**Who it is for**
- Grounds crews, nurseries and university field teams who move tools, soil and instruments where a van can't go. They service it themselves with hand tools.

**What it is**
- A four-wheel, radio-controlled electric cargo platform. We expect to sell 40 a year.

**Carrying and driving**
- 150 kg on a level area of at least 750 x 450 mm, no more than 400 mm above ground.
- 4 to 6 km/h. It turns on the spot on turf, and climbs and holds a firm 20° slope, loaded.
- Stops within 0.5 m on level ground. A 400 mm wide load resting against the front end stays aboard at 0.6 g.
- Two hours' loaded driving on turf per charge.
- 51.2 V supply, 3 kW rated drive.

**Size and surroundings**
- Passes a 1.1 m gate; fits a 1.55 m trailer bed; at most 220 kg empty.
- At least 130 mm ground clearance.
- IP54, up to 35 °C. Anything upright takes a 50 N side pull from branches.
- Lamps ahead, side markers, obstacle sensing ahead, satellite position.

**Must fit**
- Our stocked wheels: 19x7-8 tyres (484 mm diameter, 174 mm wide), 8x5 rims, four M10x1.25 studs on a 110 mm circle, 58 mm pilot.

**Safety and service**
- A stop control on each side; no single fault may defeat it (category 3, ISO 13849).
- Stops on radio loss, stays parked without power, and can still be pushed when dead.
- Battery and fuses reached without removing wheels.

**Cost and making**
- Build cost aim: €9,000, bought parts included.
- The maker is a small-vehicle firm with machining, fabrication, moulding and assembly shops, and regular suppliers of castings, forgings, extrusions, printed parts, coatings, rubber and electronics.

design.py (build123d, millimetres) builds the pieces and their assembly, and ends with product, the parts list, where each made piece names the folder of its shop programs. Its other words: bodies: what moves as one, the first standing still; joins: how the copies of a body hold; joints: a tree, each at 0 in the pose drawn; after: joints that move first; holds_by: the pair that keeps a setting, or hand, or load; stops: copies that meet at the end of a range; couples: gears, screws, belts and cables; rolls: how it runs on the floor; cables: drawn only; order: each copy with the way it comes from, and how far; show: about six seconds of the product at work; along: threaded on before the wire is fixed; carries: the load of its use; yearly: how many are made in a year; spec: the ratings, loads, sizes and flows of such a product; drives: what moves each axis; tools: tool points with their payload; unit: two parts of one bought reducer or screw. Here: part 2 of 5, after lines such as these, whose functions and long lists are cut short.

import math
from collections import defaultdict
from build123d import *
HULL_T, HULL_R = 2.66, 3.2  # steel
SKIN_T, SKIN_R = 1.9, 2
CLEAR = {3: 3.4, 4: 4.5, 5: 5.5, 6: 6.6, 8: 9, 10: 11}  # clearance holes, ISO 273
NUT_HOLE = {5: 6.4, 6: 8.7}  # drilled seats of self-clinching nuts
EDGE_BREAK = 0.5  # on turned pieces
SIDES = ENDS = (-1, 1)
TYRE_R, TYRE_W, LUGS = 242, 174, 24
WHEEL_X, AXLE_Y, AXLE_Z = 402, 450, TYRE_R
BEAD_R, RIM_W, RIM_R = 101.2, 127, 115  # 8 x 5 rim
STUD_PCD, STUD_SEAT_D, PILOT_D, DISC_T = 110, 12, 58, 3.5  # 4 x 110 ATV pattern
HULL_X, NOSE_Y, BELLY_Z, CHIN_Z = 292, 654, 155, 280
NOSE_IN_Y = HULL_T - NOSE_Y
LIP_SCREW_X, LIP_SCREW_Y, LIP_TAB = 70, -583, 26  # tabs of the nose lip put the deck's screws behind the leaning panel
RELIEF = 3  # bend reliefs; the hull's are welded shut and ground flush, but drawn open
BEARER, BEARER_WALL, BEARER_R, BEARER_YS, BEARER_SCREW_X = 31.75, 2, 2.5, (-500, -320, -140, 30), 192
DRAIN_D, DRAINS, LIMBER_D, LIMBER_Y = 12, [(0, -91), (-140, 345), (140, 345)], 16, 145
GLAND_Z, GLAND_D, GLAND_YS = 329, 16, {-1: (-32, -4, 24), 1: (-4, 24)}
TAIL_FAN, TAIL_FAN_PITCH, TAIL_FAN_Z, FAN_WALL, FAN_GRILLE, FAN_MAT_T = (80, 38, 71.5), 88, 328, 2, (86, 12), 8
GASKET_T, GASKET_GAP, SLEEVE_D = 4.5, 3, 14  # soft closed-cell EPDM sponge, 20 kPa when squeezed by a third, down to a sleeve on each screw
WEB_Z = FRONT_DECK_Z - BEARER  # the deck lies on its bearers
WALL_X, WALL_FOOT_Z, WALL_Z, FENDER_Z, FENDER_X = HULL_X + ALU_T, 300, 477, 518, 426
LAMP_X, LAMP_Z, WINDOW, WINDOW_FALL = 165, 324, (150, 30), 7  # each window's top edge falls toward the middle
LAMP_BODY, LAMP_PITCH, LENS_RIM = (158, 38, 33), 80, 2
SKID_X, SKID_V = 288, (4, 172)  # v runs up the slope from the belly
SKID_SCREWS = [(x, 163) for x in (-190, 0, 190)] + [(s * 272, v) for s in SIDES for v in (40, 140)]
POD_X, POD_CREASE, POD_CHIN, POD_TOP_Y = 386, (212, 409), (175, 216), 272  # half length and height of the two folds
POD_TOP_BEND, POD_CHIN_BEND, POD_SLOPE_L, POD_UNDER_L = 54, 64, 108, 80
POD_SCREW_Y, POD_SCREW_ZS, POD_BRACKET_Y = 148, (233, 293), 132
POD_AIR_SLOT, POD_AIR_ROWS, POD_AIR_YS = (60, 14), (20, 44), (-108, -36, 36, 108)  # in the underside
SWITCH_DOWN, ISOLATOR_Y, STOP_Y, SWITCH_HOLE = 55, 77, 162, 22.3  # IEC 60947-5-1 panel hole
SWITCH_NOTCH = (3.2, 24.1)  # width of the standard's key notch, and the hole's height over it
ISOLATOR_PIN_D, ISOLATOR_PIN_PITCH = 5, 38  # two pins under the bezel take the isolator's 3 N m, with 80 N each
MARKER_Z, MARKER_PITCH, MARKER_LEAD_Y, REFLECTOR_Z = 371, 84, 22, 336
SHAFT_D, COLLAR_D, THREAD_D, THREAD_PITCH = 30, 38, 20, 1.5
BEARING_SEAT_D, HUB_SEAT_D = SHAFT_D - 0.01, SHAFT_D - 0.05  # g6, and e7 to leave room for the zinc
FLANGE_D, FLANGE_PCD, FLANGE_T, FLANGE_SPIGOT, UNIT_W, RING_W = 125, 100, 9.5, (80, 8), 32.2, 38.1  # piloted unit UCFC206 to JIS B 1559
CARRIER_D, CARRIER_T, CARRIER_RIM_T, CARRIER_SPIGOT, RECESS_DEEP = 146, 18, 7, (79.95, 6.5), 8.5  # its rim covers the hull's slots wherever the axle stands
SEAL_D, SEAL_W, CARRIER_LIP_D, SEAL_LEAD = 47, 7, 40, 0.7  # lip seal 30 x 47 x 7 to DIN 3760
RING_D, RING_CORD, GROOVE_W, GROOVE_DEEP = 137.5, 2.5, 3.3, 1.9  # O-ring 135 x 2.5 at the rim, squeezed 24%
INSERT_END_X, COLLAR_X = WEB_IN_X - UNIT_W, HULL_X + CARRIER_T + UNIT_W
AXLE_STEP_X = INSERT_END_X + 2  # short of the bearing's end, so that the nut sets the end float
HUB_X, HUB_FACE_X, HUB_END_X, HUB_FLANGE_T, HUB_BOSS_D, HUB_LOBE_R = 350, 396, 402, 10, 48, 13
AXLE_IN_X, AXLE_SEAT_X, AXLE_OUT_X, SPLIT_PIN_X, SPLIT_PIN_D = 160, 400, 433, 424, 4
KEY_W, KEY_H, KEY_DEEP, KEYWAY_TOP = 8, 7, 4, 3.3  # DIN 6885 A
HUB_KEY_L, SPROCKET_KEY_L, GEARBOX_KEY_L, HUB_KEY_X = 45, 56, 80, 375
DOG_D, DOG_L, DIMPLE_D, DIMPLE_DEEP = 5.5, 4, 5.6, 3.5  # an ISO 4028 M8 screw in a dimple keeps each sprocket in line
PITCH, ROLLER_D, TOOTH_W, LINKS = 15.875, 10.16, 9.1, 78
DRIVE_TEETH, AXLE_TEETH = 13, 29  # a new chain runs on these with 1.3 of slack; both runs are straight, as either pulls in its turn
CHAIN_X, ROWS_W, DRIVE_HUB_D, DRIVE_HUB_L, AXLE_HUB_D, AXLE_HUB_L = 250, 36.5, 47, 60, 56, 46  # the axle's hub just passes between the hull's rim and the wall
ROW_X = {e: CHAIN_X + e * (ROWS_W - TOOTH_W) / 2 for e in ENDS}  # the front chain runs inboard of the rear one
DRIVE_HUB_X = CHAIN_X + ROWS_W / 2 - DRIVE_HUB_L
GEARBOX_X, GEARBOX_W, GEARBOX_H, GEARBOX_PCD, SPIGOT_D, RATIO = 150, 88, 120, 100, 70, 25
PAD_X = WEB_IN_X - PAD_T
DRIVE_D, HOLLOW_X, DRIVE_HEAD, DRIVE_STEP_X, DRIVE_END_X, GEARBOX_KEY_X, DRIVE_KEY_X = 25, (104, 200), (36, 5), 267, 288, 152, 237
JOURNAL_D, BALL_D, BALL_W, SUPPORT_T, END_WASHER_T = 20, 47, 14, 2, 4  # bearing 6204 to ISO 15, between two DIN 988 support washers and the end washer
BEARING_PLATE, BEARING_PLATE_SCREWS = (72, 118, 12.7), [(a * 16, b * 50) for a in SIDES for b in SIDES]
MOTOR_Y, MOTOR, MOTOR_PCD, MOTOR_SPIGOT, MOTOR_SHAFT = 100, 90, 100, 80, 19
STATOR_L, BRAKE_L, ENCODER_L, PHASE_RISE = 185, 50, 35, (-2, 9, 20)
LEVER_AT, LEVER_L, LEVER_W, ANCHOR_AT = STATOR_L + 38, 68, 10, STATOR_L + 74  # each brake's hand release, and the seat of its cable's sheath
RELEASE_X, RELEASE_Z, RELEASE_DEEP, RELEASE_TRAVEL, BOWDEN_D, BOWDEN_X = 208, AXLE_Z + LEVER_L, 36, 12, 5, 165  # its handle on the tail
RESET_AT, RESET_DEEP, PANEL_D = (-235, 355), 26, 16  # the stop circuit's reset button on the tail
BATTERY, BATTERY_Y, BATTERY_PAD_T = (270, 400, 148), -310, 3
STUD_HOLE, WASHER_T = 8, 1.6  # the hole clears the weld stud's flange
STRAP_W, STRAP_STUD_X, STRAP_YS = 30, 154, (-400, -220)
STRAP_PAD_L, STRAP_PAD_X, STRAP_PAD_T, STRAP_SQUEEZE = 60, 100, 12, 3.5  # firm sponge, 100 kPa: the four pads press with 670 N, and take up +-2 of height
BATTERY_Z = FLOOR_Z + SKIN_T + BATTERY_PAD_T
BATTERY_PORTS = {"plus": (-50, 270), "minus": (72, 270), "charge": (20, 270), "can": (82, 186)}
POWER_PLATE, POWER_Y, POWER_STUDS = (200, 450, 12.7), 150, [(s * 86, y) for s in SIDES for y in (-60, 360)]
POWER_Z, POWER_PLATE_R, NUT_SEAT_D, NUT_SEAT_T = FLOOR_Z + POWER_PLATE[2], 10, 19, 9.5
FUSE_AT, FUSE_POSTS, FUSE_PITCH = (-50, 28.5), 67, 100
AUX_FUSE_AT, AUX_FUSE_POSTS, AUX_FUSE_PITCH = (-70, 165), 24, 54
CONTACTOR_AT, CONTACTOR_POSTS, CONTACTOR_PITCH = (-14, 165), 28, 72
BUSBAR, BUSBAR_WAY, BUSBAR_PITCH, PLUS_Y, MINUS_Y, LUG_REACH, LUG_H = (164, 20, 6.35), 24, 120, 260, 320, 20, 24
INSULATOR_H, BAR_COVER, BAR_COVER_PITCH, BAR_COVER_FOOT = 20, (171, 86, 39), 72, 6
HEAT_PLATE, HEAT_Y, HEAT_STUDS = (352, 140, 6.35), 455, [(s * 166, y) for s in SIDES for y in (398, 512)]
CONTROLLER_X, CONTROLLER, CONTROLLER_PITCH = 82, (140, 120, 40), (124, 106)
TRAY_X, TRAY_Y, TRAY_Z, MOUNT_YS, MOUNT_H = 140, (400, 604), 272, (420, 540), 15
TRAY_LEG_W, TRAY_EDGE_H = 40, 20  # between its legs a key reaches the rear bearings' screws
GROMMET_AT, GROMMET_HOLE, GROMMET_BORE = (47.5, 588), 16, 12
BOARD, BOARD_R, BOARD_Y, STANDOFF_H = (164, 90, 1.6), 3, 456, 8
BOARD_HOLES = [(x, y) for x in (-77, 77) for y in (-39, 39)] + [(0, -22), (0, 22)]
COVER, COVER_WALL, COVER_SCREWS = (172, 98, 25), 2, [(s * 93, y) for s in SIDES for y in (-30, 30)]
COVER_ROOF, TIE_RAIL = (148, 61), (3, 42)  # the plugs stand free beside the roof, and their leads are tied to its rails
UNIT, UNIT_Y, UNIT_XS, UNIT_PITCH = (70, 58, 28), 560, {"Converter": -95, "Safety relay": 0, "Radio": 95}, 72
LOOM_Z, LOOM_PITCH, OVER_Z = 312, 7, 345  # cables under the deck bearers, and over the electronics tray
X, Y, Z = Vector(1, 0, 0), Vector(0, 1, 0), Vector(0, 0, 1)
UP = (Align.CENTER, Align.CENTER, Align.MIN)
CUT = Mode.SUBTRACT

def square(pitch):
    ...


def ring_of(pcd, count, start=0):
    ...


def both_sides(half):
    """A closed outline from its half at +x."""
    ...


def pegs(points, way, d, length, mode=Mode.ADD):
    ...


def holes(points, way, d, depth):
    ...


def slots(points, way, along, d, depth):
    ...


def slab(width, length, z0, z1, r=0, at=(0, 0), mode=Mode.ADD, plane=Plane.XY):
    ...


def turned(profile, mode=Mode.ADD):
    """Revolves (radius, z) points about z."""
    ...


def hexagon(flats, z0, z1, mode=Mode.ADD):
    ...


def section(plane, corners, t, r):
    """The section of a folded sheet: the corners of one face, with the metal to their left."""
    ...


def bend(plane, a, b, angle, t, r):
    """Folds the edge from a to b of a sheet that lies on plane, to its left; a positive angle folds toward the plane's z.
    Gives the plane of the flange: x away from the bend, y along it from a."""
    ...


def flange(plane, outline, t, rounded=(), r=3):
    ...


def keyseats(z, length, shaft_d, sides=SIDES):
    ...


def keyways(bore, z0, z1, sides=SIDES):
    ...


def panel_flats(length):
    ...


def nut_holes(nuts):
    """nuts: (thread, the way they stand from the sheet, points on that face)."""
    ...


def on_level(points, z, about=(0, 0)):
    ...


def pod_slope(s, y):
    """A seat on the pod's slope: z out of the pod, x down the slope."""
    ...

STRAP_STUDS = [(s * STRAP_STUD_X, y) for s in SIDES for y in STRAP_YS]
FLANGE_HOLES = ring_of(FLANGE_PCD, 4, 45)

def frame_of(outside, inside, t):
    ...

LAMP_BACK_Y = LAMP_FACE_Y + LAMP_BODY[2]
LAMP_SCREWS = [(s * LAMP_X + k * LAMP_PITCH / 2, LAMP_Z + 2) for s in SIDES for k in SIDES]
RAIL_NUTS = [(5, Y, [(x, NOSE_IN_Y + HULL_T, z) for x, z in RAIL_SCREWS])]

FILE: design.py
def make_lamp_rail():
    shelf = LAMP_Z - LAMP_BODY[1] / 2 - 1
    with BuildPart() as p:
        extrude(section(Plane.YZ, [(LAMP_BACK_Y, LAMP_Z + 16), (LAMP_BACK_Y, shelf), (NOSE_IN_Y, shelf), (NOSE_IN_Y, CHIN_Z + 3)], HULL_T, HULL_R), amount=LAMP_X + 54, both=True)
        slab(2 * LIP_SCREW_X + LIP_TAB, 22, -LAMP_BACK_Y - HULL_T, -LAMP_BACK_Y, 4, (0, LAMP_Z + 16), CUT, Plane.XZ)  # it passes under the nose lip's nuts
        nut_holes(RAIL_NUTS)
        holes([(x, LAMP_BACK_Y, z) for x, z in LAMP_SCREWS], Y, CLEAR[5], HULL_T)
        holes([(s * LAMP_X, LAMP_BACK_Y, LAMP_Z + 2) for s in SIDES], Y, 12, HULL_T)
    return p.part


def make_lamp_gasket():
    return frame_of(LAMP_BODY[:2], (WINDOW[0] - 0.5, WINDOW[1] - 0.5), GASKET_T)


def make_skid_plate():
    with BuildPart() as p:
        slab(2 * SKID_X, SKID_V[1] - SKID_V[0], 0, SKIN_T, 4, (0, sum(SKID_V) / 2))
        holes(on_level(SKID_SCREWS, 0), Z, CLEAR[5], SKIN_T)
    return p.part


NOTCH_TOP, ISOLATOR_PINS = SWITCH_NOTCH[1] - SWITCH_HOLE / 2, [e * ISOLATOR_PIN_PITCH / 2 for e in ENDS]


def side_pod(s):
    plane, t, r = Plane.YZ.offset(POD_X - SKIN_T), SKIN_T, SKIN_R
    setback = lambda angle: (r + t) * math.tan(math.radians(angle / 2))
    top, low = POD_CREASE[1] - setback(POD_TOP_BEND), POD_CHIN[1] + setback(POD_CHIN_BEND)
    end_low, end_top = Vector(POD_CHIN[0] - r - t, low + RELIEF), Vector(POD_CREASE[0] - r - t, top - RELIEF)
    half = [(end_low.X - RELIEF, low), (end_low.X, end_low.Y), (end_top.X, end_top.Y), (end_top.X - RELIEF, top)]
    with BuildPart() as p:
        flange(plane, both_sides(half), t)
        w = half[3][0]
        slope = bend(plane, (w, top), (-w, top), -POD_TOP_BEND, t, r)
        flange(slope, [(0, 0), (RELIEF, w - POD_CREASE[0]), (POD_SLOPE_L, w - POD_TOP_Y), (POD_SLOPE_L, w + POD_TOP_Y), (RELIEF, w + POD_CREASE[0]), (0, 2 * w)], t, (2, 3), 2)
        w = half[0][0]
        under = bend(plane, (-w, low), (w, low), -POD_CHIN_BEND, t, r)
        flange(under, [(0, 0), (POD_UNDER_L, 0), (POD_UNDER_L, 2 * w), (0, 2 * w)], t)
        for at in [(row, w + y) for row in POD_AIR_ROWS for y in POD_AIR_YS]:
            slab(*POD_AIR_SLOT[::-1], 0, t, 5, at, CUT, under)
        edge, deep = end_top - end_low, POD_X - r - t - WALL_X - 1
        rise, fall = (deep / math.tan(math.radians(a)) * edge.length / edge.Y for a in (POD_TOP_BEND, POD_CHIN_BEND))
        flange(bend(plane, half[1], half[2], -90, t, r), [(0, 0), (deep, -fall), (deep, edge.length + rise + 3), (2, edge.length + 4.5), (0, edge.length)], t)
        flange(bend(plane, (-end_top.X, end_top.Y), (-end_low.X, end_low.Y), -90, t, r), [(0, 0), (2, -4.5), (deep, -rise - 3), (deep, edge.length + fall), (0, edge.length)], t)
        holes([pod_slope(1, y).origin for y in (ISOLATOR_Y, STOP_Y)], -pod_slope(1, 0).z_dir, SWITCH_HOLE, t)
        for y in (ISOLATOR_Y, STOP_Y):
            slab(NOTCH_TOP, SWITCH_NOTCH[0], -t, 0, at=(-NOTCH_TOP / 2, 0), mode=CUT, plane=pod_slope(1, y))
        if s < 0:
            holes([pod_slope(1, ISOLATOR_Y + y).origin for y in ISOLATOR_PINS], -pod_slope(1, 0).z_dir, ISOLATOR_PIN_D + 0.2, t)
        slots([(POD_X, e * POD_SCREW_Y, z) for e in ENDS for z in POD_SCREW_ZS], -X, Y, CLEAR[5], t)
        holes([(POD_X, e * MARKER_PITCH / 2, MARKER_Z) for e in ENDS], -X, CLEAR[4], t)
        holes([(POD_X, MARKER_LEAD_Y, MARKER_Z)], -X, 10, t)
        if s < 0:
            mirror(about=Plane.YZ, mode=Mode.REPLACE)
    return p.part


def make_left_pod():
    return side_pod(1)


def make_right_pod():
    return side_pod(-1)


# ---------------------------------------------------------------- axles and drive shafts; z is the distance from the rover's middle
THREAD_ROOT_D, THREAD_RELIEF = 17.6, 2.5
AXLE_PROFILE = [(THREAD_D / 2 - 1.2, AXLE_IN_X), (THREAD_D / 2, AXLE_IN_X + 1.2), (THREAD_D / 2, AXLE_STEP_X - THREAD_RELIEF), (THREAD_ROOT_D / 2, AXLE_STEP_X - THREAD_RELIEF), (THREAD_ROOT_D / 2, AXLE_STEP_X),
                (SHAFT_D / 2 - 1, AXLE_STEP_X), (BEARING_SEAT_D / 2, AXLE_STEP_X + 2), (BEARING_SEAT_D / 2, COLLAR_X), (COLLAR_D / 2, COLLAR_X),
                (COLLAR_D / 2, HUB_X), (HUB_SEAT_D / 2, HUB_X), (HUB_SEAT_D / 2, AXLE_SEAT_X - 1), (SHAFT_D / 2 - 1, AXLE_SEAT_X),
                (THREAD_ROOT_D / 2, AXLE_SEAT_X), (THREAD_ROOT_D / 2, AXLE_SEAT_X + THREAD_RELIEF), (THREAD_D / 2, AXLE_SEAT_X + THREAD_RELIEF), (THREAD_D / 2, AXLE_OUT_X - 1.2), (THREAD_D / 2 - 1.2, AXLE_OUT_X)]


DIMPLE_TIP = DIMPLE_DEEP + 0.3 * DIMPLE_D
AXLE_KEYS = [(CHAIN_X, SPROCKET_KEY_L), (HUB_KEY_X, HUB_KEY_L)]


def make_axle():
    with BuildPart() as p:
        turned([(0, AXLE_IN_X), *AXLE_PROFILE, (0, AXLE_OUT_X)])
        for at, length in AXLE_KEYS:
            keyseats(at, length, SHAFT_D)
        holes([(-THREAD_D, 0, SPLIT_PIN_X)], X, SPLIT_PIN_D, 2 * THREAD_D)
        with Locations(*[Plane((0, e * SHAFT_D / 2, CHAIN_X), z_dir=e * Y) for e in ENDS]):  # one dimple serves a front sprocket, the other a rear one
            Cylinder(DIMPLE_D / 2, DIMPLE_DEEP, align=(Align.CENTER, Align.CENTER, Align.MAX), mode=CUT)
            with Locations((0, 0, -DIMPLE_TIP)):
                Cone(0, DIMPLE_D / 2, DIMPLE_TIP - DIMPLE_DEEP, align=UP, mode=CUT)
    return p.part


HUB_BACK_X = HUB_FACE_X - HUB_FLANGE_T
HUB_STUDS = ring_of(STUD_PCD, 4, 45)
HUB_R = STUD_PCD / 2 + HUB_LOBE_R
HUB_PROFILE = [(HUB_BOSS_D / 2 - 1, HUB_X), (HUB_BOSS_D / 2, HUB_X + 1), (HUB_BOSS_D / 2, HUB_BACK_X - 4), (HUB_BOSS_D / 2 + 4, HUB_BACK_X), (HUB_R, HUB_BACK_X),
               (HUB_R, HUB_FACE_X), (PILOT_D / 2, HUB_FACE_X), (PILOT_D / 2, HUB_END_X - 1), (PILOT_D / 2 - 1, HUB_END_X)]
HUB_SCALLOP = (40, 80)  # radius, and distance of its centre


def make_hub():
    bore = SHAFT_D / 2
    with BuildPart() as p:
        turned([(bore + 1, HUB_X), *HUB_PROFILE, (bore + 1, HUB_END_X), (bore, HUB_END_X - 1), (bore, HUB_X + 1)])
        holes(on_level(ring_of(2 * HUB_SCALLOP[1], 4), HUB_BACK_X), Z, 2 * HUB_SCALLOP[0], HUB_FLANGE_T)
        holes(on_level(HUB_STUDS, HUB_BACK_X), Z, STUD_SEAT_D, HUB_FLANGE_T)
        keyways(SHAFT_D, HUB_X, HUB_END_X)
    return p.part


RECESS_Z = CARRIER_T - RECESS_DEEP
CARRIER_BORE = [(FLANGE_SPIGOT[0] / 2 + EDGE_BREAK, CARRIER_T), (FLANGE_SPIGOT[0] / 2, CARRIER_T - EDGE_BREAK), (FLANGE_SPIGOT[0] / 2, RECESS_Z), (SEAL_D / 2 + SEAL_LEAD, RECESS_Z),
                (SEAL_D / 2, RECESS_Z - SEAL_LEAD), (SEAL_D / 2, RECESS_Z - SEAL_W), (CARRIER_LIP_D / 2, RECESS_Z - SEAL_W), (CARRIER_LIP_D / 2, -CARRIER_SPIGOT[1])]
CARRIER_BACK = [(CARRIER_SPIGOT[0] / 2 - EDGE_BREAK, -CARRIER_SPIGOT[1]), (CARRIER_SPIGOT[0] / 2, EDGE_BREAK - CARRIER_SPIGOT[1]), (CARRIER_SPIGOT[0] / 2, 0),
                (CARRIER_D / 2 - EDGE_BREAK, 0), (CARRIER_D / 2, EDGE_BREAK)]
CARRIER_FRONT = [(CARRIER_D / 2, CARRIER_RIM_T - EDGE_BREAK), (CARRIER_D / 2 - EDGE_BREAK, CARRIER_RIM_T), (FLANGE_D / 2, CARRIER_RIM_T),
                 (FLANGE_D / 2, CARRIER_T - EDGE_BREAK), (FLANGE_D / 2 - EDGE_BREAK, CARRIER_T)]


def make_seal_carrier():  # the bearing's recess and the seal's seat are bored in one chucking, so the seal runs within 0.05 of the axle
    with BuildPart() as p:
        turned([*CARRIER_BORE, *CARRIER_BACK, *CARRIER_FRONT])
        inner, outer = (RING_D - GROOVE_W) / 2, (RING_D + GROOVE_W) / 2
        turned([(inner, 0), (outer, 0), (outer, GROOVE_DEEP), (inner, GROOVE_DEEP)], CUT)
        holes(on_level(FLANGE_HOLES, 0), Z, CLEAR[10], CARRIER_T)
    return p.part


DRIVE_PROFILE = [(DRIVE_HEAD[0] / 2 - EDGE_BREAK, HOLLOW_X[0] - DRIVE_HEAD[1]), (DRIVE_HEAD[0] / 2, HOLLOW_X[0] - DRIVE_HEAD[1] + EDGE_BREAK), (DRIVE_HEAD[0] / 2, HOLLOW_X[0]),
                 (DRIVE_D / 2 - 0.015, HOLLOW_X[0]), (DRIVE_D / 2 - 0.015, DRIVE_STEP_X - 1), (DRIVE_D / 2 - 1, DRIVE_STEP_X),
                 (JOURNAL_D / 2, DRIVE_STEP_X), (JOURNAL_D / 2, DRIVE_END_X - 1), (JOURNAL_D / 2 - 1, DRIVE_END_X)]
END_D, END_CORE, END_THREAD, END_DRILL = 8, 6.8, 16, 21  # M8 in the drive shaft's end
END_TIP = END_DRILL + 0.3 * END_CORE


def make_drive_shaft():  # 25 f7 in the gearbox's hollow shaft, 20 j6 in the outer bearing; 100 MPa of bending across the keyseats at the peak torque
    with BuildPart() as p:
        turned([(0, DRIVE_PROFILE[0][1]), *DRIVE_PROFILE, (END_D / 2, DRIVE_END_X), (END_D / 2, DRIVE_END_X - END_THREAD), (END_CORE / 2, DRIVE_END_X - END_THREAD),
                (END_CORE / 2, DRIVE_END_X - END_DRILL), (0, DRIVE_END_X - END_TIP)])
        keyseats(GEARBOX_KEY_X, GEARBOX_KEY_L, DRIVE_D, [1])
        keyseats(DRIVE_KEY_X, SPROCKET_KEY_L, DRIVE_D)
    return p.part


def bearing_plate(bore):
    with BuildPart() as p:
        slab(*BEARING_PLATE[:2], 0, BEARING_PLATE[2], 8)
        holes([(0, 0, 0)], Z, bore, BEARING_PLATE[2])
        holes(on_level(BEARING_PLATE_SCREWS, 0), Z, 8, BEARING_PLATE[2])
    return p.part


def make_drive_bearing_plate():  # the bore is H7 and has no shoulder: the gearbox locates the shaft
    with BuildPart() as p:
        add(bearing_plate(BALL_D))
        chamfer(p.edges().group_by(Axis.Z)[0].sort_by(SortBy.LENGTH)[-1], EDGE_BREAK)
    return p.part


DRIVE_SPACER = (38.1, 25.1, DRIVE_HUB_X - HOLLOW_X[1])  # outside, bore, length


def make_drive_spacer():
    r, hole, length, c = DRIVE_SPACER[0] / 2, DRIVE_SPACER[1] / 2, DRIVE_SPACER[2], EDGE_BREAK
    with BuildPart() as p:
        turned([(hole, c), (hole + c, 0), (r - c, 0), (r, c), (r, length - c), (r - c, length), (hole + c, length), (hole, length - c)])
    return p.part


# ---------------------------------------------------------------- battery bay and electrics
def make_battery_cradle():
    y = BATTERY[1] / 2 + SKIN_T + 1
    with BuildPart() as p:
        extrude(section(Plane.YZ, [(-y, 18), (-y, 0), (y, 0), (y, 18)], SKIN_T, SKIN_R), amount=STRAP_STUD_X + 12, both=True)
        holes([(a, b - BATTERY_Y, 0) for a, b in STRAP_STUDS], Z, STUD_HOLE, SKIN_T)
    return p.part


def make_battery_mat():
    with BuildPart() as p:
        slab(BATTERY[0] - 6, BATTERY[1] - 6, 0, BATTERY_PAD_T, 8)
        slab(BATTERY[0] - 90, BATTERY[1] - 90, 0, BATTERY_PAD_T, 8, mode=CUT)
    return p.part


STRAP_H = BATTERY_PAD_T + BATTERY[2] + STRAP_PAD_T - STRAP_SQUEEZE


def make_battery_strap():
    x, tip = BATTERY[0] / 2 + 1, STRAP_STUD_X + 11
    with BuildPart() as p:
        extrude(section(Plane.XZ, [(-tip, 0), (-x, 0), (-x, STRAP_H), (x, STRAP_H), (x, 0), (tip, 0)], HULL_T, HULL_R), amount=STRAP_W / 2, both=True)
        holes([(s * STRAP_STUD_X, 0, 0) for s in SIDES], Z, CLEAR[6], HULL_T)
    return p.part


def make_strap_pad():
    with BuildPart() as p:
        slab(STRAP_PAD_L, STRAP_W - 2, 0, STRAP_PAD_T, 3)
    return p.part


FUSE_SCREWS = [(x, y + e * pitch / 2) for (x, y), pitch in ((FUSE_AT, FUSE_PITCH), (AUX_FUSE_AT, AUX_FUSE_PITCH)) for e in ENDS]
CONTACTOR_SCREWS = [(CONTACTOR_AT[0], CONTACTOR_AT[1] + e * CONTACTOR_PITCH / 2) for e in ENDS]
BUSBAR_SCREWS = [(s * BUSBAR_PITCH / 2, y) for s in SIDES for y in (PLUS_Y, MINUS_Y)]
BARS_Y = (PLUS_Y + MINUS_Y) / 2
BAR_COVER_SCREWS = [(s * BAR_COVER_PITCH / 2, BARS_Y) for s in SIDES]
POWER_TAPS = FUSE_SCREWS + CONTACTOR_SCREWS + BUSBAR_SCREWS + BAR_COVER_SCREWS  # nothing live goes into these
LUGS_AT = {"plus in": (0, PLUS_Y), "minus in": (3, MINUS_Y), "converter": (-3, MINUS_Y), **{f"plus {s}": (s, PLUS_Y) for s in SIDES}, **{f"minus {s}": (2 * s, MINUS_Y) for s in SIDES}}
lug_way = lambda y: math.copysign(1, y - BARS_Y)  # each bar's lugs point away from the other bar


def make_power_plate():
    with BuildPart() as p:
        slab(*POWER_PLATE[:2], 0, POWER_PLATE[2], POWER_PLATE_R, (0, POWER_Y))
        holes(on_level(POWER_STUDS, 0), Z, STUD_HOLE, POWER_PLATE[2])
        holes(on_level(POWER_STUDS, NUT_SEAT_T), Z, NUT_SEAT_D, POWER_PLATE[2])
        holes(on_level(POWER_TAPS, 0), Z, 5, POWER_PLATE[2])
    return p.part


def make_busbar():
    with BuildPart() as p:
        slab(*BUSBAR[:2], 0, BUSBAR[2], 3)
        holes([(k * BUSBAR_WAY, 0, 0) for k in range(-3, 4)], Z, 6, BUSBAR[2])
        holes([(s * BUSBAR_PITCH / 2, 0, 0) for s in SIDES], Z, CLEAR[5], BUSBAR[2])
    return p.part


def make_busbar_cover():
    w, l, h = BAR_COVER
    with BuildPart() as p:
        slab(w, l, 0, h, 4, (0, BARS_Y))
        for y in (PLUS_Y, MINUS_Y):  # a cell for each bar
            slab(w - 2 * COVER_WALL, l / 2 - 1.5 * COVER_WALL, 0, h - COVER_WALL, 2, (0, BARS_Y + lug_way(y) * (l - COVER_WALL) / 4), CUT)
        for k, y in LUGS_AT.values():
            slab(15, 3 * COVER_WALL, 0, INSULATOR_H + BUSBAR[2] + 3, at=(k * BUSBAR_WAY, BARS_Y + lug_way(y) * l / 2), mode=CUT)
        pegs(on_level(BAR_COVER_SCREWS, 0), Z, 15, h)
        holes(on_level(BAR_COVER_SCREWS, 0), Z, CLEAR[5], h)
        holes(on_level(BAR_COVER_SCREWS, BAR_COVER_FOOT), Z, 11, h)
    return p.part


CONTROLLER_HOLES = [(a * CONTROLLER_PITCH[0] / 2, b * CONTROLLER_PITCH[1] / 2) for a in SIDES for b in SIDES]
CONTROLLER_SCREWS = [(s * CONTROLLER_X + a, HEAT_Y + b) for s in SIDES for a, b in CONTROLLER_HOLES]


def make_heat_plate():
    with BuildPart() as p:
        slab(*HEAT_PLATE[:2], 0, HEAT_PLATE[2], 8, (0, HEAT_Y))
        holes(on_level(HEAT_STUDS, 0), Z, STUD_HOLE, HEAT_PLATE[2])
        holes(on_level(CONTROLLER_SCREWS, 0), Z, 5, HEAT_PLATE[2])
    return p.part


MOUNTS = [(s * BEARER_SCREW_X, y) for s in SIDES for y in MOUNT_YS]
GROMMETS = [(s * GROMMET_AT[0], GROMMET_AT[1]) for s in SIDES]
TRAY_NUTS = [(x, BOARD_Y + y) for x, y in COVER_SCREWS] + [(x, UNIT_Y + e * UNIT_PITCH / 2) for x in UNIT_XS.values() for e in ENDS]


def make_electronics_tray():
    foot, tip = WEB_Z + MOUNT_H, BEARER_SCREW_X + 14
    with BuildPart() as p:
        hat = [(-tip, foot), (-TRAY_X, foot), (-TRAY_X, TRAY_Z), (TRAY_X, TRAY_Z), (TRAY_X, foot), (tip, foot)]
        extrude(section(Plane.XZ.offset(-TRAY_Y[0]), hat, SKIN_T, SKIN_R), amount=TRAY_Y[1] - TRAY_Y[0], dir=Y)
        slab(2 * tip, MOUNT_YS[1] - MOUNT_YS[0] - TRAY_LEG_W, TRAY_Z + TRAY_EDGE_H, foot + SKIN_T, at=(0, sum(MOUNT_YS) / 2), mode=CUT)
        slots(on_level(MOUNTS, foot), Z, X, CLEAR[6], SKIN_T)
        holes(on_level(GROMMETS, TRAY_Z), Z, GROMMET_HOLE, SKIN_T)
        holes(on_level(TRAY_NUTS, TRAY_Z), Z, 5.4, SKIN_T)  # M4 self-clinching nuts
        holes(on_level(BOARD_HOLES, TRAY_Z, (0, BOARD_Y)), Z, 4.2, SKIN_T)  # M3 self-clinching standoffs
    return p.part


def make_vehicle_board():
    with BuildPart() as p:
        slab(*BOARD[:2], 0, BOARD[2], BOARD_R)
        holes(on_level(BOARD_HOLES, 0), Z, 3.2, BOARD[2])
    return p.part


def make_board_cover():
    w, l, h = COVER
    with BuildPart() as p:
        slab(w, l, 0, h, 6)
        for x, y in COVER_SCREWS:
            slab(15, 14, 0, 4, 4, (x - math.copysign(1.5, x), y))
        slab(w - 2 * COVER_WALL, l - 2 * COVER_WALL, 0, h - COVER_WALL, 4, mode=CUT)
        for e in ENDS:
            slab(COVER_ROOF[0], l - COVER_ROOF[1], 0, h, 2, (0, e * l / 2), CUT)
            slab(COVER_ROOF[0], TIE_RAIL[0], h, TIE_RAIL[1], at=(0, e * (COVER_ROOF[1] - TIE_RAIL[0]) / 2))
        for k in range(-5, 6):  # windows for the ties
            slab(8, l, TIE_RAIL[1] - 10, TIE_RAIL[1] - 5, at=(13 * k, 0), mode=CUT)
        holes(on_level(COVER_SCREWS, 0), Z, CLEAR[4], 4)
    return p.part


# ---------------------------------------------------------------- bought: fasteners
CAP_HEAD = {3: (5.5, 2.5), 4: (7, 3), 5: (8.5, 4), 6: (10, 5), 10: (16, 8)}  # head, key
HEX = {3: (5.5, 2.4, 4), 4: (7, 3.2, 5), 5: (8, 4.7, 6.2), 6: (10, 5.2, 7), 10: (16, 8.4, 11.4), 12: (18, 10.8, 14), 20: (30, 18, 24)}  # flats, nut, lock nut
BUTTON_HEAD = {3: (5.7, 2), 6: (10, 4), 8: (14, 5)}  # head, key


def shank(d, length):
    tip = min(0.6, 0.12 * d)
    return [(0, -length), (d / 2 - tip, -length), (d / 2, tip - length), (d / 2, 0)]


def hex_blank(flats, height):
    hexagon(flats, 0, height)
    edge = 0.062 * flats
    turned([(0, 0), (flats / 2, 0), (flats * 0.58, edge), (flats * 0.58, height - edge), (flats / 2, height), (0, height)], Mode.INTERSECT)


def make_cap_screw(d, length):
    head, key = CAP_HEAD[d]
    with BuildPart() as p:
        turned([*shank(d, length), (head / 2, 0), (head / 2, 0.9 * d), (head / 2 - 0.09 * d, d), (0, d)])
        hexagon(key, 0.45 * d, d, CUT)
    return p.part


def make_button_screw(d, length, flange=0):
    head, key = BUTTON_HEAD[d]
    with BuildPart() as p:
        turned([*shank(d, length), (head / 2, 0), (head / 2, 0.13 * d), (0.39 * head, 0.4 * d), (0.23 * head, 0.55 * d), (0, 0.55 * d)])
        if flange:
            pegs([(0, 0, 0)], Z, flange, 0.2 * d)
        hexagon(key, 0.22 * d, 0.55 * d, CUT)
    return p.part


def make_hex_bolt(d, length, head):
    with BuildPart() as p:
        hex_blank(HEX[d][0], head)
        turned([*shank(d, length), (0, 0)])
    return p.part


def make_nut(d, height, flats=None):
    with BuildPart() as p:
        hex_blank(flats or HEX[d][0], height)
        holes([(0, 0, 0)], Z, d, height)
    return p.part


def make_lock_nut(d):
    flats, nut, height = HEX[d]
    with BuildPart() as p:
        hex_blank(flats, nut)
        turned([(0, nut), (0.47 * flats, nut), (0.4 * flats, height), (0, height)])
        holes([(0, 0, 0)], Z, d, height)
    return p.part


def make_castle_nut():
    with BuildPart() as p:
        hex_blank(30, 16)
        pegs([(0, 0, 16)], Z, 28, 6)
        holes([(0, 0, 0)], Z, THREAD_D, 22)
        with PolarLocations(0, 3, angular_range=180), Locations((0, 0, 16)):
            Box(40, 4.5, 6, align=UP, mode=CUT)
    return p.part


def make_split_pin():
    """As fitted, with its legs spread behind the nut."""
    with BuildPart() as p:
        pegs([(0, 0, -15)], Z, 3.7, 30)
        for s in SIDES:
            pegs([(0, 0, -14.2)], Vector(0, s * 2, -1), 2, 8)
        with Locations(Plane((0, 0, 17.2), z_dir=X)):
            Torus(2.6, 1.1)
    return p.part


def make_ring(bore, outside, height):
    with BuildPart() as p:
        turned([(bore / 2, 0), (outside / 2, 0), (outside / 2, height), (bore / 2, height)])
    return p.part


def make_set_screw():
    with BuildPart() as p:
        turned([*shank(8, 12), (0, 0)])
        hexagon(4, -4.7, 0, CUT)
    return p.part


DOG_SCREW_L = 20


def make_dog_screw():
    with BuildPart() as p:
        turned([(0, -DOG_SCREW_L), (DOG_D / 2, -DOG_SCREW_L), (DOG_D / 2, DOG_L - DOG_SCREW_L), *shank(8, DOG_SCREW_L - DOG_L)[1:], (0, 0)])
        hexagon(4, -4.7, 0, CUT)
    return p.part


def make_floor_stud():
    with BuildPart() as p:
        turned([(0, 0), (3.75, 0), (3.75, 0.8), (3, 0.8), (3, 19.4), (2.4, 20), (0, 20)])
    return p.part


def make_clinch_nut(d, hole, body, height):
    with BuildPart() as p:
        turned([(d / 2, -0.9), (hole / 2, -0.9), (hole / 2, 0), (body / 2, 0), (body / 2, height), (d / 2, height)])
    return p.part


BLIND_NUT, BLIND_SHANK = {5: (8.75, 3.1, 6.4, 11.2, 7.1), 6: (11.1, 4.85, 7.8, 14.3, 7.8)}, 1.38  # collar and its height, barrel and its height, depth of thread


def make_blind_nut(d):  # the sheet flows into an undercut behind a serrated ring; the shank is drawn plain
    collar, step_at, barrel, height, deep = BLIND_NUT[d]
    with BuildPart() as p:
        turned([(d / 2, -BLIND_SHANK), (NUT_HOLE[d] / 2, -BLIND_SHANK), (NUT_HOLE[d] / 2, 0), (collar / 2, 0), (collar / 2, step_at), (barrel / 2, step_at),
                (barrel / 2, height - 1), (barrel / 2 - 1, height), (0, height), (0, deep + 2), (d / 2, deep)])
    return p.part


def make_axle_nut():
    with BuildPart() as p:
        turned([(THREAD_D / 2, 0), (16, 0), (16, 7), (13.5, 7), (13, 10), (THREAD_D / 2, 10)])
        with PolarLocations(16, 4):
            Box(5, 4, 7, align=UP, mode=CUT)
    return p.part


def make_o_ring():
    with BuildPart() as p:
        Torus(RING_D / 2, RING_CORD / 2)
    return p.part


def make_wheel_stud():
    with BuildPart() as p:
        turned([(0, -4), (9, -4), (9, 0), (6, 0), (6, 9), (5, 10), (5, 27.4), (4.4, 28), (0, 28)])
    return p.part


def make_key(length):
    with BuildPart() as p:
        with BuildSketch():
            SlotOverall(length, KEY_W)
        extrude(amount=KEY_H)
    return p.part


TWIN_PITCH = 4.8

def make_gland(bore, *across):
    """The seal's bores are those of the cables that it grips."""
    with BuildPart() as p:
        hex_blank(18, 4)
        turned([*shank(GLAND_D, 8), (7.5, 0), (7.5, 6), (9, 6), (9, 15), (7, 19), (0, 19)])
        hexagon(18, 6, 14)
        holes([(0, y, -8) for y in across], Z, bore, 27)
    return p.part


def make_drain_valve():
    """It snaps into the belly from below; its rubber skirt lets water out and none in."""
    r = DRAIN_D / 2
    with BuildPart() as p:
        turned([(0, -3), (r, -3), (r + 5, -0.8), (r + 5, 0), (r, 0), (r, HULL_T), (r + 0.7, HULL_T), (r - 0.5, HULL_T + 2), (r - 2, HULL_T + 2), (r - 2, -1), (0, -1)])
        slab(2 * DRAIN_D, 3, HULL_T, HULL_T + 2, mode=CUT)
    return p.part


def make_grommet():
    """It snaps into the tray from above."""
    r, bore = GROMMET_HOLE / 2, GROMMET_BORE / 2
    with BuildPart() as p:
        turned([(bore, 2), (r + 1.5, 2), (r + 2.5, 0), (r, 0), (r, -SKIN_T), (r + 0.7, -SKIN_T), (r - 0.5, -SKIN_T - 2), (bore, -SKIN_T - 2)])
    return p.part


INSULATOR_THREAD = 8


def make_insulator():
    with BuildPart() as p:
        hex_blank(17, INSULATOR_H)
        turned([*shank(5, INSULATOR_THREAD), (0, 0)])
        holes([(0, 0, INSULATOR_H)], -Z, 5, INSULATOR_THREAD)
    return p.part


def make_rubber_mount():
    with BuildPart() as p:
        turned([*shank(6, 8), (10, 0), (10, 2), (8.5, MOUNT_H / 2), (10, MOUNT_H - 2), (10, MOUNT_H), (3, MOUNT_H), (3, MOUNT_H - 9), (0, MOUNT_H - 9)])
    return p.part


def make_cable_clip():
    """It hangs from z = 0, and takes two cables from below."""
    drop = WEB_Z - LOOM_Z
    with BuildPart() as p:
        slab(17, 20, -2, 0, 2)
        slab(15, 8, -drop - 3.5, -2)
        for s in SIDES:
            holes([(s * LOOM_PITCH / 2, -4, -drop)], Y, 4.2, 8)
            slab(3.2, 8, -drop - 3.5, -drop, at=(s * LOOM_PITCH / 2, 0), mode=CUT)
    return p.part


def make_lug():
    with BuildPart() as p:
        slab(LUG_REACH + 13, 13, 0, 2, 4, (LUG_REACH / 2, 0))
        pegs([(LUG_REACH, 0, 2)], Z, 12, LUG_H - 2)
        holes([(0, 0, 0)], Z, 6.4, 2)
    return p.part


# ---------------------------------------------------------------- bought: wheels, bearings and chain drive
TYRE_RIBS = [(145, 83.4), (125, 73.2)]  # radius, across


def make_tyre():
    w, bead = TYRE_W / 2, RIM_W / 2
    with BuildSketch(Plane.XZ) as carcass:  # radius, across
        with BuildLine():
            ThreePointArc((219, -60), (232, 0), (219, 60))
            ThreePointArc((213, -56), (225, 0), (213, 56))
            for s in SIDES:
                ThreePointArc((219, s * 60), (204, s * 76), (184, s * (w - 2.5)))
                Polyline((184, s * (w - 2.5)), (183, s * (w - 0.5)), (180, s * (w - 0.5)), (179, s * (w - 1.5)))  # the rib round the sidewall
                ThreePointArc((179, s * (w - 1.5)), (150, s * (w - 2)), (RIM_R - 1, s * bead))
                Polyline((RIM_R - 1, s * bead), (BEAD_R + 4, s * bead), (BEAD_R, s * (bead - 4)), (BEAD_R, s * (bead - 12)), (120, s * (bead - 9)))
                ThreePointArc((120, s * (bead - 9)), (170, s * (w - 7)), (213, s * 56))
        make_face()
        with Locations((232, 0), *[(r, s * a) for r, a in TYRE_RIBS for s in SIDES]):  # the mould's seam round the crown, and the fine ribs of the sidewalls
            RegularPolygon(1.4, 4)
    with BuildPart() as tread:  # the ring that the lugs are cut from
        with BuildSketch(Plane.XZ):
            half = [(226, 25), (215, 58), (203, 72), (188, w - 8), (192, w), (213, 79), (229, 63), (238, 42), (TYRE_R, 19)]
            Polygon(*half, *[(r, -a) for r, a in half[::-1]], align=None)
        revolve(axis=Axis.Z)
    centre_lug = [(-1, 10), (3, 18), (14, 10), (32, 7), (35, -17), (18, -16)]  # across, round the tyre
    shoulder_lug = [(44, -2), (44, 17), (51, 19), (65, 8), (w + 1, 6), (w + 1, -13), (66, -12), (63, -16), (56, -13)]
    lugs = []
    for s in SIDES:
        for outline, stagger in ((centre_lug, s > 0), (shoulder_lug, s < 0)):
            with BuildPart() as lug:
                with BuildSketch(Plane((175, 0, 0), x_dir=s * Z, z_dir=X)):
                    Polygon(*[(a, -s * b) for a, b in outline][::s], align=None)
                    if outline is shoulder_lug:  # its sipe
                        with Locations((64, s * 1)):
                            Rectangle(18, 2.5, rotation=s * 20, mode=CUT)
                extrude(amount=70, dir=X)
                add(tread.part, mode=Mode.INTERSECT)
            lugs += [lug.part.rotate(Axis.Z, (k + stagger / 2) * 360 / LUGS, transform=True) for k in range(LUGS)]
    with BuildPart() as p:
        revolve(carcass.sketch, Axis.Z)
        add(lugs, clean=False)
    return p.part


def make_rim():
    w, disc = RIM_W / 2, HUB_FACE_X - WHEEL_X
    barrel = [(RIM_R, -w - 6), (RIM_R - 4, -w), (BEAD_R, -w), (BEAD_R, -30), (88, -18), (88, 30), (BEAD_R, 42), (BEAD_R, w), (RIM_R - 4, w), (RIM_R, w + 6)]
    with BuildPart() as p:
        revolve(section(Plane.XZ, barrel, 2.2, 2), Axis.Z)
        turned([(PILOT_D / 2 + 0.15, disc), (87, disc), (87, disc + DISC_T), (PILOT_D / 2 + 0.15, disc + DISC_T)])
        holes(on_level(HUB_STUDS, disc), Z, 10.5, DISC_T)
        pegs([(93.5, 0, 36)], Vector(-1, 0, 1.6), 8, 26)  # valve
    return p.part


def make_bearing_housing():
    pilot, deep = FLANGE_SPIGOT[0] / 2 - 0.015, FLANGE_SPIGOT[1]
    with BuildPart() as p:
        turned([(31, -deep), (pilot - 1, -deep), (pilot, 1 - deep), (pilot, 0), (FLANGE_D / 2, 0), (FLANGE_D / 2, FLANGE_T), (39, FLANGE_T), (38, 21), (36, 23),
                (31, 23), (31, 19.5), (20.6, 19.5), (20.6, 0.5), (31, 0.5)])
        holes(on_level(FLANGE_HOLES, 0), Z, 12, FLANGE_T)
    return p.part


def make_bearing_insert():
    r, z = SHAFT_D / 2, UNIT_W - RING_W
    with BuildPart() as p:
        turned([(r + 1, z), (20.5, z), (20.5, UNIT_W), (r + 1, UNIT_W), (r, UNIT_W - 1), (r, z + 1)])
    return p.part


def make_shaft_seal():
    r = SHAFT_D / 2
    with BuildPart() as p:
        turned([(SEAL_D / 2, 0), (SEAL_D / 2, SEAL_W), (r, SEAL_W), (r, SEAL_W - 0.8), (r + 1.2, SEAL_W - 2), (r, 2), (r + 1, 0.8), (r + 3, 1.5), (r + 3, SEAL_W - 2), (SEAL_D / 2 - 2, SEAL_W - 2), (SEAL_D / 2 - 2, 0)])
    return p.part


def chain_radius(teeth):
    return teeth * PITCH / (2 * math.pi)


def toothed(teeth, z):
    r, seat = chain_radius(teeth), ROLLER_D / 2 + 0.25
    with BuildSketch() as gap:
        Circle(seat)
        Polygon((-0.45 * seat, -0.89 * seat), (8, -10), (8, 10), (-0.45 * seat, 0.89 * seat), align=None)
    with BuildSketch(Plane.XY.offset(z)) as s:
        Circle(r + 3.6)
        with PolarLocations(r, teeth):
            add(gap.sketch, mode=CUT)
    extrude(s.sketch, amount=TOOTH_W)


def keyed_hub(outside, d, z0, z1):
    pegs([(0, 0, z0)], Z, outside, z1 - z0)
    turned([(0, z0), (d / 2 + 1, z0), (d / 2, z0 + 1), (d / 2, z1 - 1), (d / 2 + 1, z1), (0, z1)], CUT)
    keyways(d, z0, z1)


def make_axle_sprocket():
    """z = 0 lies half way between the rows, so one sprocket serves both when it is turned round."""
    with BuildPart() as p:
        toothed(AXLE_TEETH, -ROWS_W / 2)
        keyed_hub(AXLE_HUB_D, SHAFT_D, -AXLE_HUB_L / 2, AXLE_HUB_L / 2)
        for way in (X, Y):
            holes([(0, 0, 0)], way, 8, AXLE_HUB_D / 2)
    return p.part


def make_drive_sprocket():
    with BuildPart() as p:
        for x in ROW_X.values():
            toothed(DRIVE_TEETH, x - TOOTH_W / 2 - DRIVE_HUB_X)
        keyed_hub(DRIVE_HUB_D, DRIVE_D, 0, DRIVE_HUB_L)
    return p.part


def chain_path():
    """The rear chain's pitch line, as (y, z) of each pin, and the angle from upright of a pin on the axle's sprocket.
    It starts in front of the drive sprocket and runs over the top to the axle."""
    wheels = [(Vector(0, AXLE_Z), chain_radius(DRIVE_TEETH)), (Vector(AXLE_Y, AXLE_Z), chain_radius(AXLE_TEETH))]
    at = lambda centre, r, a: centre + Vector(math.sin(a), math.cos(a)) * r
    leave = [math.atan2((b - a).X, (b - a).Y) - math.acos((ra - rb) / (b - a).length) for (a, ra), (b, rb) in zip(wheels, wheels[::-1])]
    runs = []
    for k, (centre, r) in enumerate(wheels):
        start = leave[k - 1]
        runs.append(((leave[k] - start) % math.tau * r, lambda d, c=centre, r=r, a=start: at(c, r, a + d / r)))
        a, b = at(centre, r, leave[k]), at(*wheels[k - 1], leave[k])
        runs.append(((b - a).length, lambda d, a=a, b=b: a + (b - a).normalized() * d))
    total, first = sum(length for length, _ in runs), (-(DRIVE_TEETH // 4) * math.tau / DRIVE_TEETH - leave[-1]) % math.tau * wheels[0][1]
    pins = []
    for k in range(LINKS):
        d = (first + k * total / LINKS) % total
        for length, point in runs:
            if d <= length:
                pins.append(point(d))
                break
            d -= length
    seated = max(pins, key=lambda q: q.X) - wheels[1][0]
    return pins, math.degrees(math.atan2(seated.X, seated.Y))


CHAIN_PINS, CHAIN_PHASE = chain_path()


def make_chain():
    links = [Location(((a + b) / 2), math.degrees(math.atan2((b - a).Y, (b - a).X))) for a, b in zip(CHAIN_PINS, CHAIN_PINS[1:] + CHAIN_PINS[:1])]
    with BuildPart() as p:
        with BuildSketch() as rollers:
            with Locations(*CHAIN_PINS):
                Circle(ROLLER_D / 2)
        extrude(amount=4.85, both=True)
        for plates, height, z0, z1 in ((links[::2], 14, 4.85, 6.6), (links[1::2], 13, 6.6, 8.2)):
            with BuildSketch(*[Plane.XY.offset(z) for z in (z0, -z1)]):
                with Locations(*plates):
                    SlotCenterToCenter(PITCH, height)
            extrude(amount=z1 - z0)
    return p.part


# ---------------------------------------------------------------- bought: gearbox and motor
def make_gearbox():
    """z is the output axis, x up; the motor stands on +y."""
    z0, z1, face = GEARBOX_X - GEARBOX_W / 2, GEARBOX_X + GEARBOX_W / 2, Plane((0, 0, GEARBOX_X), x_dir=X, z_dir=Y)
    with BuildPart() as p:
        slab(GEARBOX_H, GEARBOX_H, z0, z1, 14)
        for y in (-36, -18, 0, 18, 36):  # cooling grooves
            for s in SIDES:
                slab(8, 8, z0 + 12, z1 - 20, at=(s * GEARBOX_H / 2, y), mode=CUT)
        pegs([(0, 0, z1)], Z, GEARBOX_H, PAD_X - z1)
        pegs([(0, 0, PAD_X)], Z, SPIGOT_D, 4)
        pegs([(0, 0, GEARBOX_X)], Y, 72, MOTOR_Y)
        slab(MOTOR, MOTOR, MOTOR_Y - 16, MOTOR_Y, 8, plane=face)
        holes([(0, 0, z0)], Z, 40.1, PAD_X + 4 - z0)
        holes([(0, 0, z0 + 14)], Z, 104, GEARBOX_W - 26)
        holes([(0, 40, GEARBOX_X)], Y, 29, MOTOR_Y)
        holes([(0, MOTOR_Y - 44.1, GEARBOX_X)], Y, 34.1, 34.2)
        holes([(0, MOTOR_Y, GEARBOX_X)], -Y, MOTOR_SPIGOT + 0.05, 4)
        holes(on_level(ring_of(GEARBOX_PCD, 4, 45), PAD_X), -Z, 10, 18)
        holes([(a, MOTOR_Y, GEARBOX_X + b) for a, b in ring_of(MOTOR_PCD, 4, 45)], -Y, 6, 16)
    return p.part


def make_gearbox_output():
    with BuildPart() as p:
        r, wheel = DRIVE_D / 2, GEARBOX_X + 13
        turned([(r, HOLLOW_X[0] + 1), (r + 1, HOLLOW_X[0]), (20, HOLLOW_X[0]), (20, wheel + 4), (28, wheel), (49, wheel), (49, wheel + 14), (20, wheel + 14), (20, HOLLOW_X[1]), (r, HOLLOW_X[1])])
        keyways(DRIVE_D, *HOLLOW_X, [1])
    return p.part


def make_gearbox_input():
    """This and the motor's parts stand along z, from the motor's flange."""
    with BuildPart() as p:
        turned([(0, -72), (9, -72), (12, -50), (12, -44), (17, -44), (17, -10), (14, -10), (14, -5), (MOTOR_SHAFT / 2, -5), (MOTOR_SHAFT / 2, -42), (0, -42)])
        slab(12.4, 6, -42, -5, at=(6.2, 0), mode=CUT)
    return p.part


def motor_frame(z0, z1):
    slab(MOTOR, MOTOR, z0, z1, 8)
    holes(on_level(ring_of(MOTOR_PCD + 12, 4, 45), max(z0, 10)), Z, 29, z1 - max(z0, 10))  # flutes for the spanner


def make_motor():
    """x is up; the power leads leave the box on the inboard flank."""
    with BuildPart() as p:
        motor_frame(0, STATOR_L)
        pegs([(0, 0, -3)], Z, MOTOR_SPIGOT, 3)
        slab(40, 20, 120, 170, 3, (PHASE_RISE[1], MOTOR / 2 + 10))
        pegs([(x, MOTOR / 2 + 10, 170) for x in PHASE_RISE], Z, 10, 8)
        holes([(0, 0, -3)], Z, 20.1, STATOR_L + 3)
        holes([(0, 0, 22)], Z, 47, STATOR_L - 42)
        holes(on_level(ring_of(MOTOR_PCD, 4, 45), 0), Z, CLEAR[6], 10)
    return p.part


def make_motor_rotor():
    with BuildPart() as p:
        end = STATOR_L + BRAKE_L
        turned([(0, -40), (MOTOR_SHAFT / 2, -40), (MOTOR_SHAFT / 2, -4), (10, -4), (10, 30), (22.5, 30), (22.5, STATOR_L - 28), (10, STATOR_L - 28), (10, STATOR_L + 10),
                (30, STATOR_L + 10), (30, STATOR_L + 16), (6, STATOR_L + 16), (6, end + 12), (20, end + 12), (20, end + 14), (0, end + 14)])
        slab(12, 6, -37, -9, at=(6, 0))
    return p.part


def make_motor_brake():
    with BuildPart() as p:
        motor_frame(STATOR_L, STATOR_L + BRAKE_L)
        pegs([(MOTOR / 2, 0, STATOR_L + 20)], X, 12, 8)
        for s in SIDES:  # the release lever's pivots
            pegs([(0, s * (MOTOR / 2 - 1), LEVER_AT)], s * Y, 6, 5)
        slab(4, 12, STATOR_L + BRAKE_L, ANCHOR_AT, at=(40, 0))
        slab(LEVER_L - 30, 12, ANCHOR_AT, ANCHOR_AT + 3, at=(LEVER_L / 2 + 23, 0))
        holes([(LEVER_L, 0, ANCHOR_AT)], Z, BOWDEN_D + 0.2, 3)
        holes([(0, 0, STATOR_L)], Z, 62, 16.3)
        holes([(0, 0, STATOR_L)], Z, 16, BRAKE_L)
    return p.part


def make_brake_lever():
    """A stirrup round the brake; drawn back by 10 degrees, it lifts the armature."""
    inside, t, z0, z1 = MOTOR / 2 + 0.2, 3, LEVER_AT - LEVER_W / 2, LEVER_AT + LEVER_W / 2
    with BuildPart() as p:
        arch = [(-6, inside), (inside + 2, inside), (inside + 2, -inside), (-6, -inside)]
        extrude(section(Plane.XY.offset(z0), arch, t, 3), amount=LEVER_W, dir=Z)
        slab(LEVER_L + 4 - inside - t, 8, z0, z1, at=((LEVER_L + 8 + inside + t) / 2, 0))
        holes([(0, -MOTOR, LEVER_AT)], Y, 6.1, 2 * MOTOR)
    return p.part


PISTON_Z = 4 - RELEASE_DEEP


def make_release_body():
    """z points out of the tail."""
    with BuildPart() as p:
        turned([(BOWDEN_D / 2 + 0.1, -RELEASE_DEEP), (PANEL_D / 2, -RELEASE_DEEP), (PANEL_D / 2, 0), (11, 0), (10, 4), (3.05, 4), (3.05, PISTON_Z + 4 + RELEASE_TRAVEL),
                (5.05, PISTON_Z + 4 + RELEASE_TRAVEL), (5.05, PISTON_Z), (BOWDEN_D / 2 + 0.1, PISTON_Z)])
        panel_flats(RELEASE_DEEP)
    return p.part


def make_release_handle():
    with BuildPart() as p:
        turned([(0, PISTON_Z), (5, PISTON_Z), (5, PISTON_Z + 4), (3, PISTON_Z + 4), (3, 20), (0, 20)])
        pegs([(-28, 0, 24)], X, 12, 56)
    return p.part


def make_motor_encoder():
    z = STATOR_L + BRAKE_L
    with BuildPart() as p:
        turned([(25, z), (36, z), (36, z + ENCODER_L - 4), (32, z + ENCODER_L), (0, z + ENCODER_L), (0, z + 16), (25, z + 16)])
        pegs([(8, 10, z + ENCODER_L)], Z, 14, 8)
    return p.part


# ---------------------------------------------------------------- bought: electrics
def make_battery():
    w, l, h = BATTERY
    with BuildPart() as p:
        slab(w, l, 0, h, 10)
        fillet(p.edges().group_by(Axis.Z)[-1], 3)
        for e in ENDS:  # grips
            slab(110, 40, h - 14, h, 8, (0, e * (l / 2 - 45)), CUT)
        for name, (x, z) in BATTERY_PORTS.items():
            pegs([(x, l / 2, z - BATTERY_Z)], Y, {"charge": 18, "can": 12}.get(name, 24), 15)
    return p.part


FUSE_H, CONTACTOR_H, POST_H = 46, 68, 10


def make_fuse_holder():
    with BuildPart() as p:
        slab(34, FUSE_PITCH + 14, 0, 8, 4)
        slab(34, FUSE_POSTS + 20, 8, FUSE_H - POST_H, 4)
        pegs([(0, e * FUSE_POSTS / 2, 8) for e in ENDS], Z, 16, FUSE_H - 8)
        holes([(0, e * FUSE_PITCH / 2, 0) for e in ENDS], Z, CLEAR[5], 8)
    return p.part


AUX_FUSE_H = 24


def make_converter_fuse():
    with BuildPart() as p:
        slab(18, AUX_FUSE_PITCH + 12, 0, 8, 4)
        slab(18, AUX_FUSE_POSTS + 14, 8, AUX_FUSE_H - 6, 3)
        pegs([(0, e * AUX_FUSE_POSTS / 2, 8) for e in ENDS], Z, 8, AUX_FUSE_H - 8)
        holes([(0, e * AUX_FUSE_PITCH / 2, 0) for e in ENDS], Z, CLEAR[5], 8)
    return p.part


CONTACTOR_SOCKETS = {"coil": (0, 19), "tap": (-15, 16)}


def make_contactor():
    with BuildPart() as p:
        slab(24, CONTACTOR_PITCH + 14, 0, 8, 6)
        pegs([(0, 0, 0)], Z, 58, CONTACTOR_H)
        pegs([(s * CONTACTOR_POSTS / 2, 0, CONTACTOR_H) for s in SIDES], Z, 16, POST_H)
        pegs(on_level(CONTACTOR_SOCKETS.values(), CONTACTOR_H), Z, 8, POST_H)
        holes([(0, e * CONTACTOR_PITCH / 2, 0) for e in ENDS], Z, CLEAR[5], 8)
    return p.part


CONTROLLER_POSTS = [k * BUSBAR_WAY - CONTROLLER_X for k in range(1, 6)]  # B+, B-, U, V, W
FEEDBACK_AT, CAN_Z, CAN_REACH, CAN_THREAD, TERMINATOR_L = 58, 22, 53, 7, 15
TORQUE_OFF_AT = (-46, 27)  # the safe torque off input has a socket toward each end


def make_motor_controller():
    w, l, h = CONTROLLER
    with BuildPart() as p:
        slab(w, l, 0, 4, 5)
        slab(w, 90, 4, h, 5)
        for e in ENDS:
            for y in (18, 27, 36):  # fins
                slab(w, 5, h - 12, h, at=(0, e * y), mode=CUT)
            pegs([(TORQUE_OFF_AT[0], e * TORQUE_OFF_AT[1], h - 12)], Z, 12, 12 + POST_H)
            pegs([(0, 0, CAN_Z)], e * Y, 15, CAN_REACH)
            holes([(0, e * CAN_REACH, CAN_Z)], -e * Y, 12, CAN_THREAD)  # M12 sockets for CAN in and out
        pegs([(x, 0, h) for x in CONTROLLER_POSTS + [FEEDBACK_AT]], Z, 14, POST_H)
        holes(on_level(CONTROLLER_HOLES, 0), Z, CLEAR[5], 4)
    return p.part


def make_can_terminator():
    with BuildPart() as p:
        turned([*shank(12, CAN_THREAD - 1), (7.5, 0), (7.5, 6), (6, 8), (5, TERMINATOR_L), (0, TERMINATOR_L)])
    return p.part


def make_fan(frame, depth, pitch):  # it blows toward z = 0; its rotor is drawn as one with the frame
    bore, hub = frame - 2 * FAN_WALL, 0.4 * frame
    with BuildPart() as p:
        slab(frame, frame, 0, depth, 5)
        holes([(0, 0, 0)], Z, bore, depth)
        pegs([(0, 0, 0)], Z, hub, depth - 2)
        slab(frame, 5, 0, 3)
        slab(5, frame, 0, 3)
        with PolarLocations((bore + hub) / 4 - 2, 7), Locations(Pos(0, 0, depth / 2 + 1) * Rot(45, 0, 0)):
            Box((bore - hub) / 2, 0.7 * depth, 1.2)
        holes(on_level(square(pitch), 0), Z, 4, depth)
    return p.part
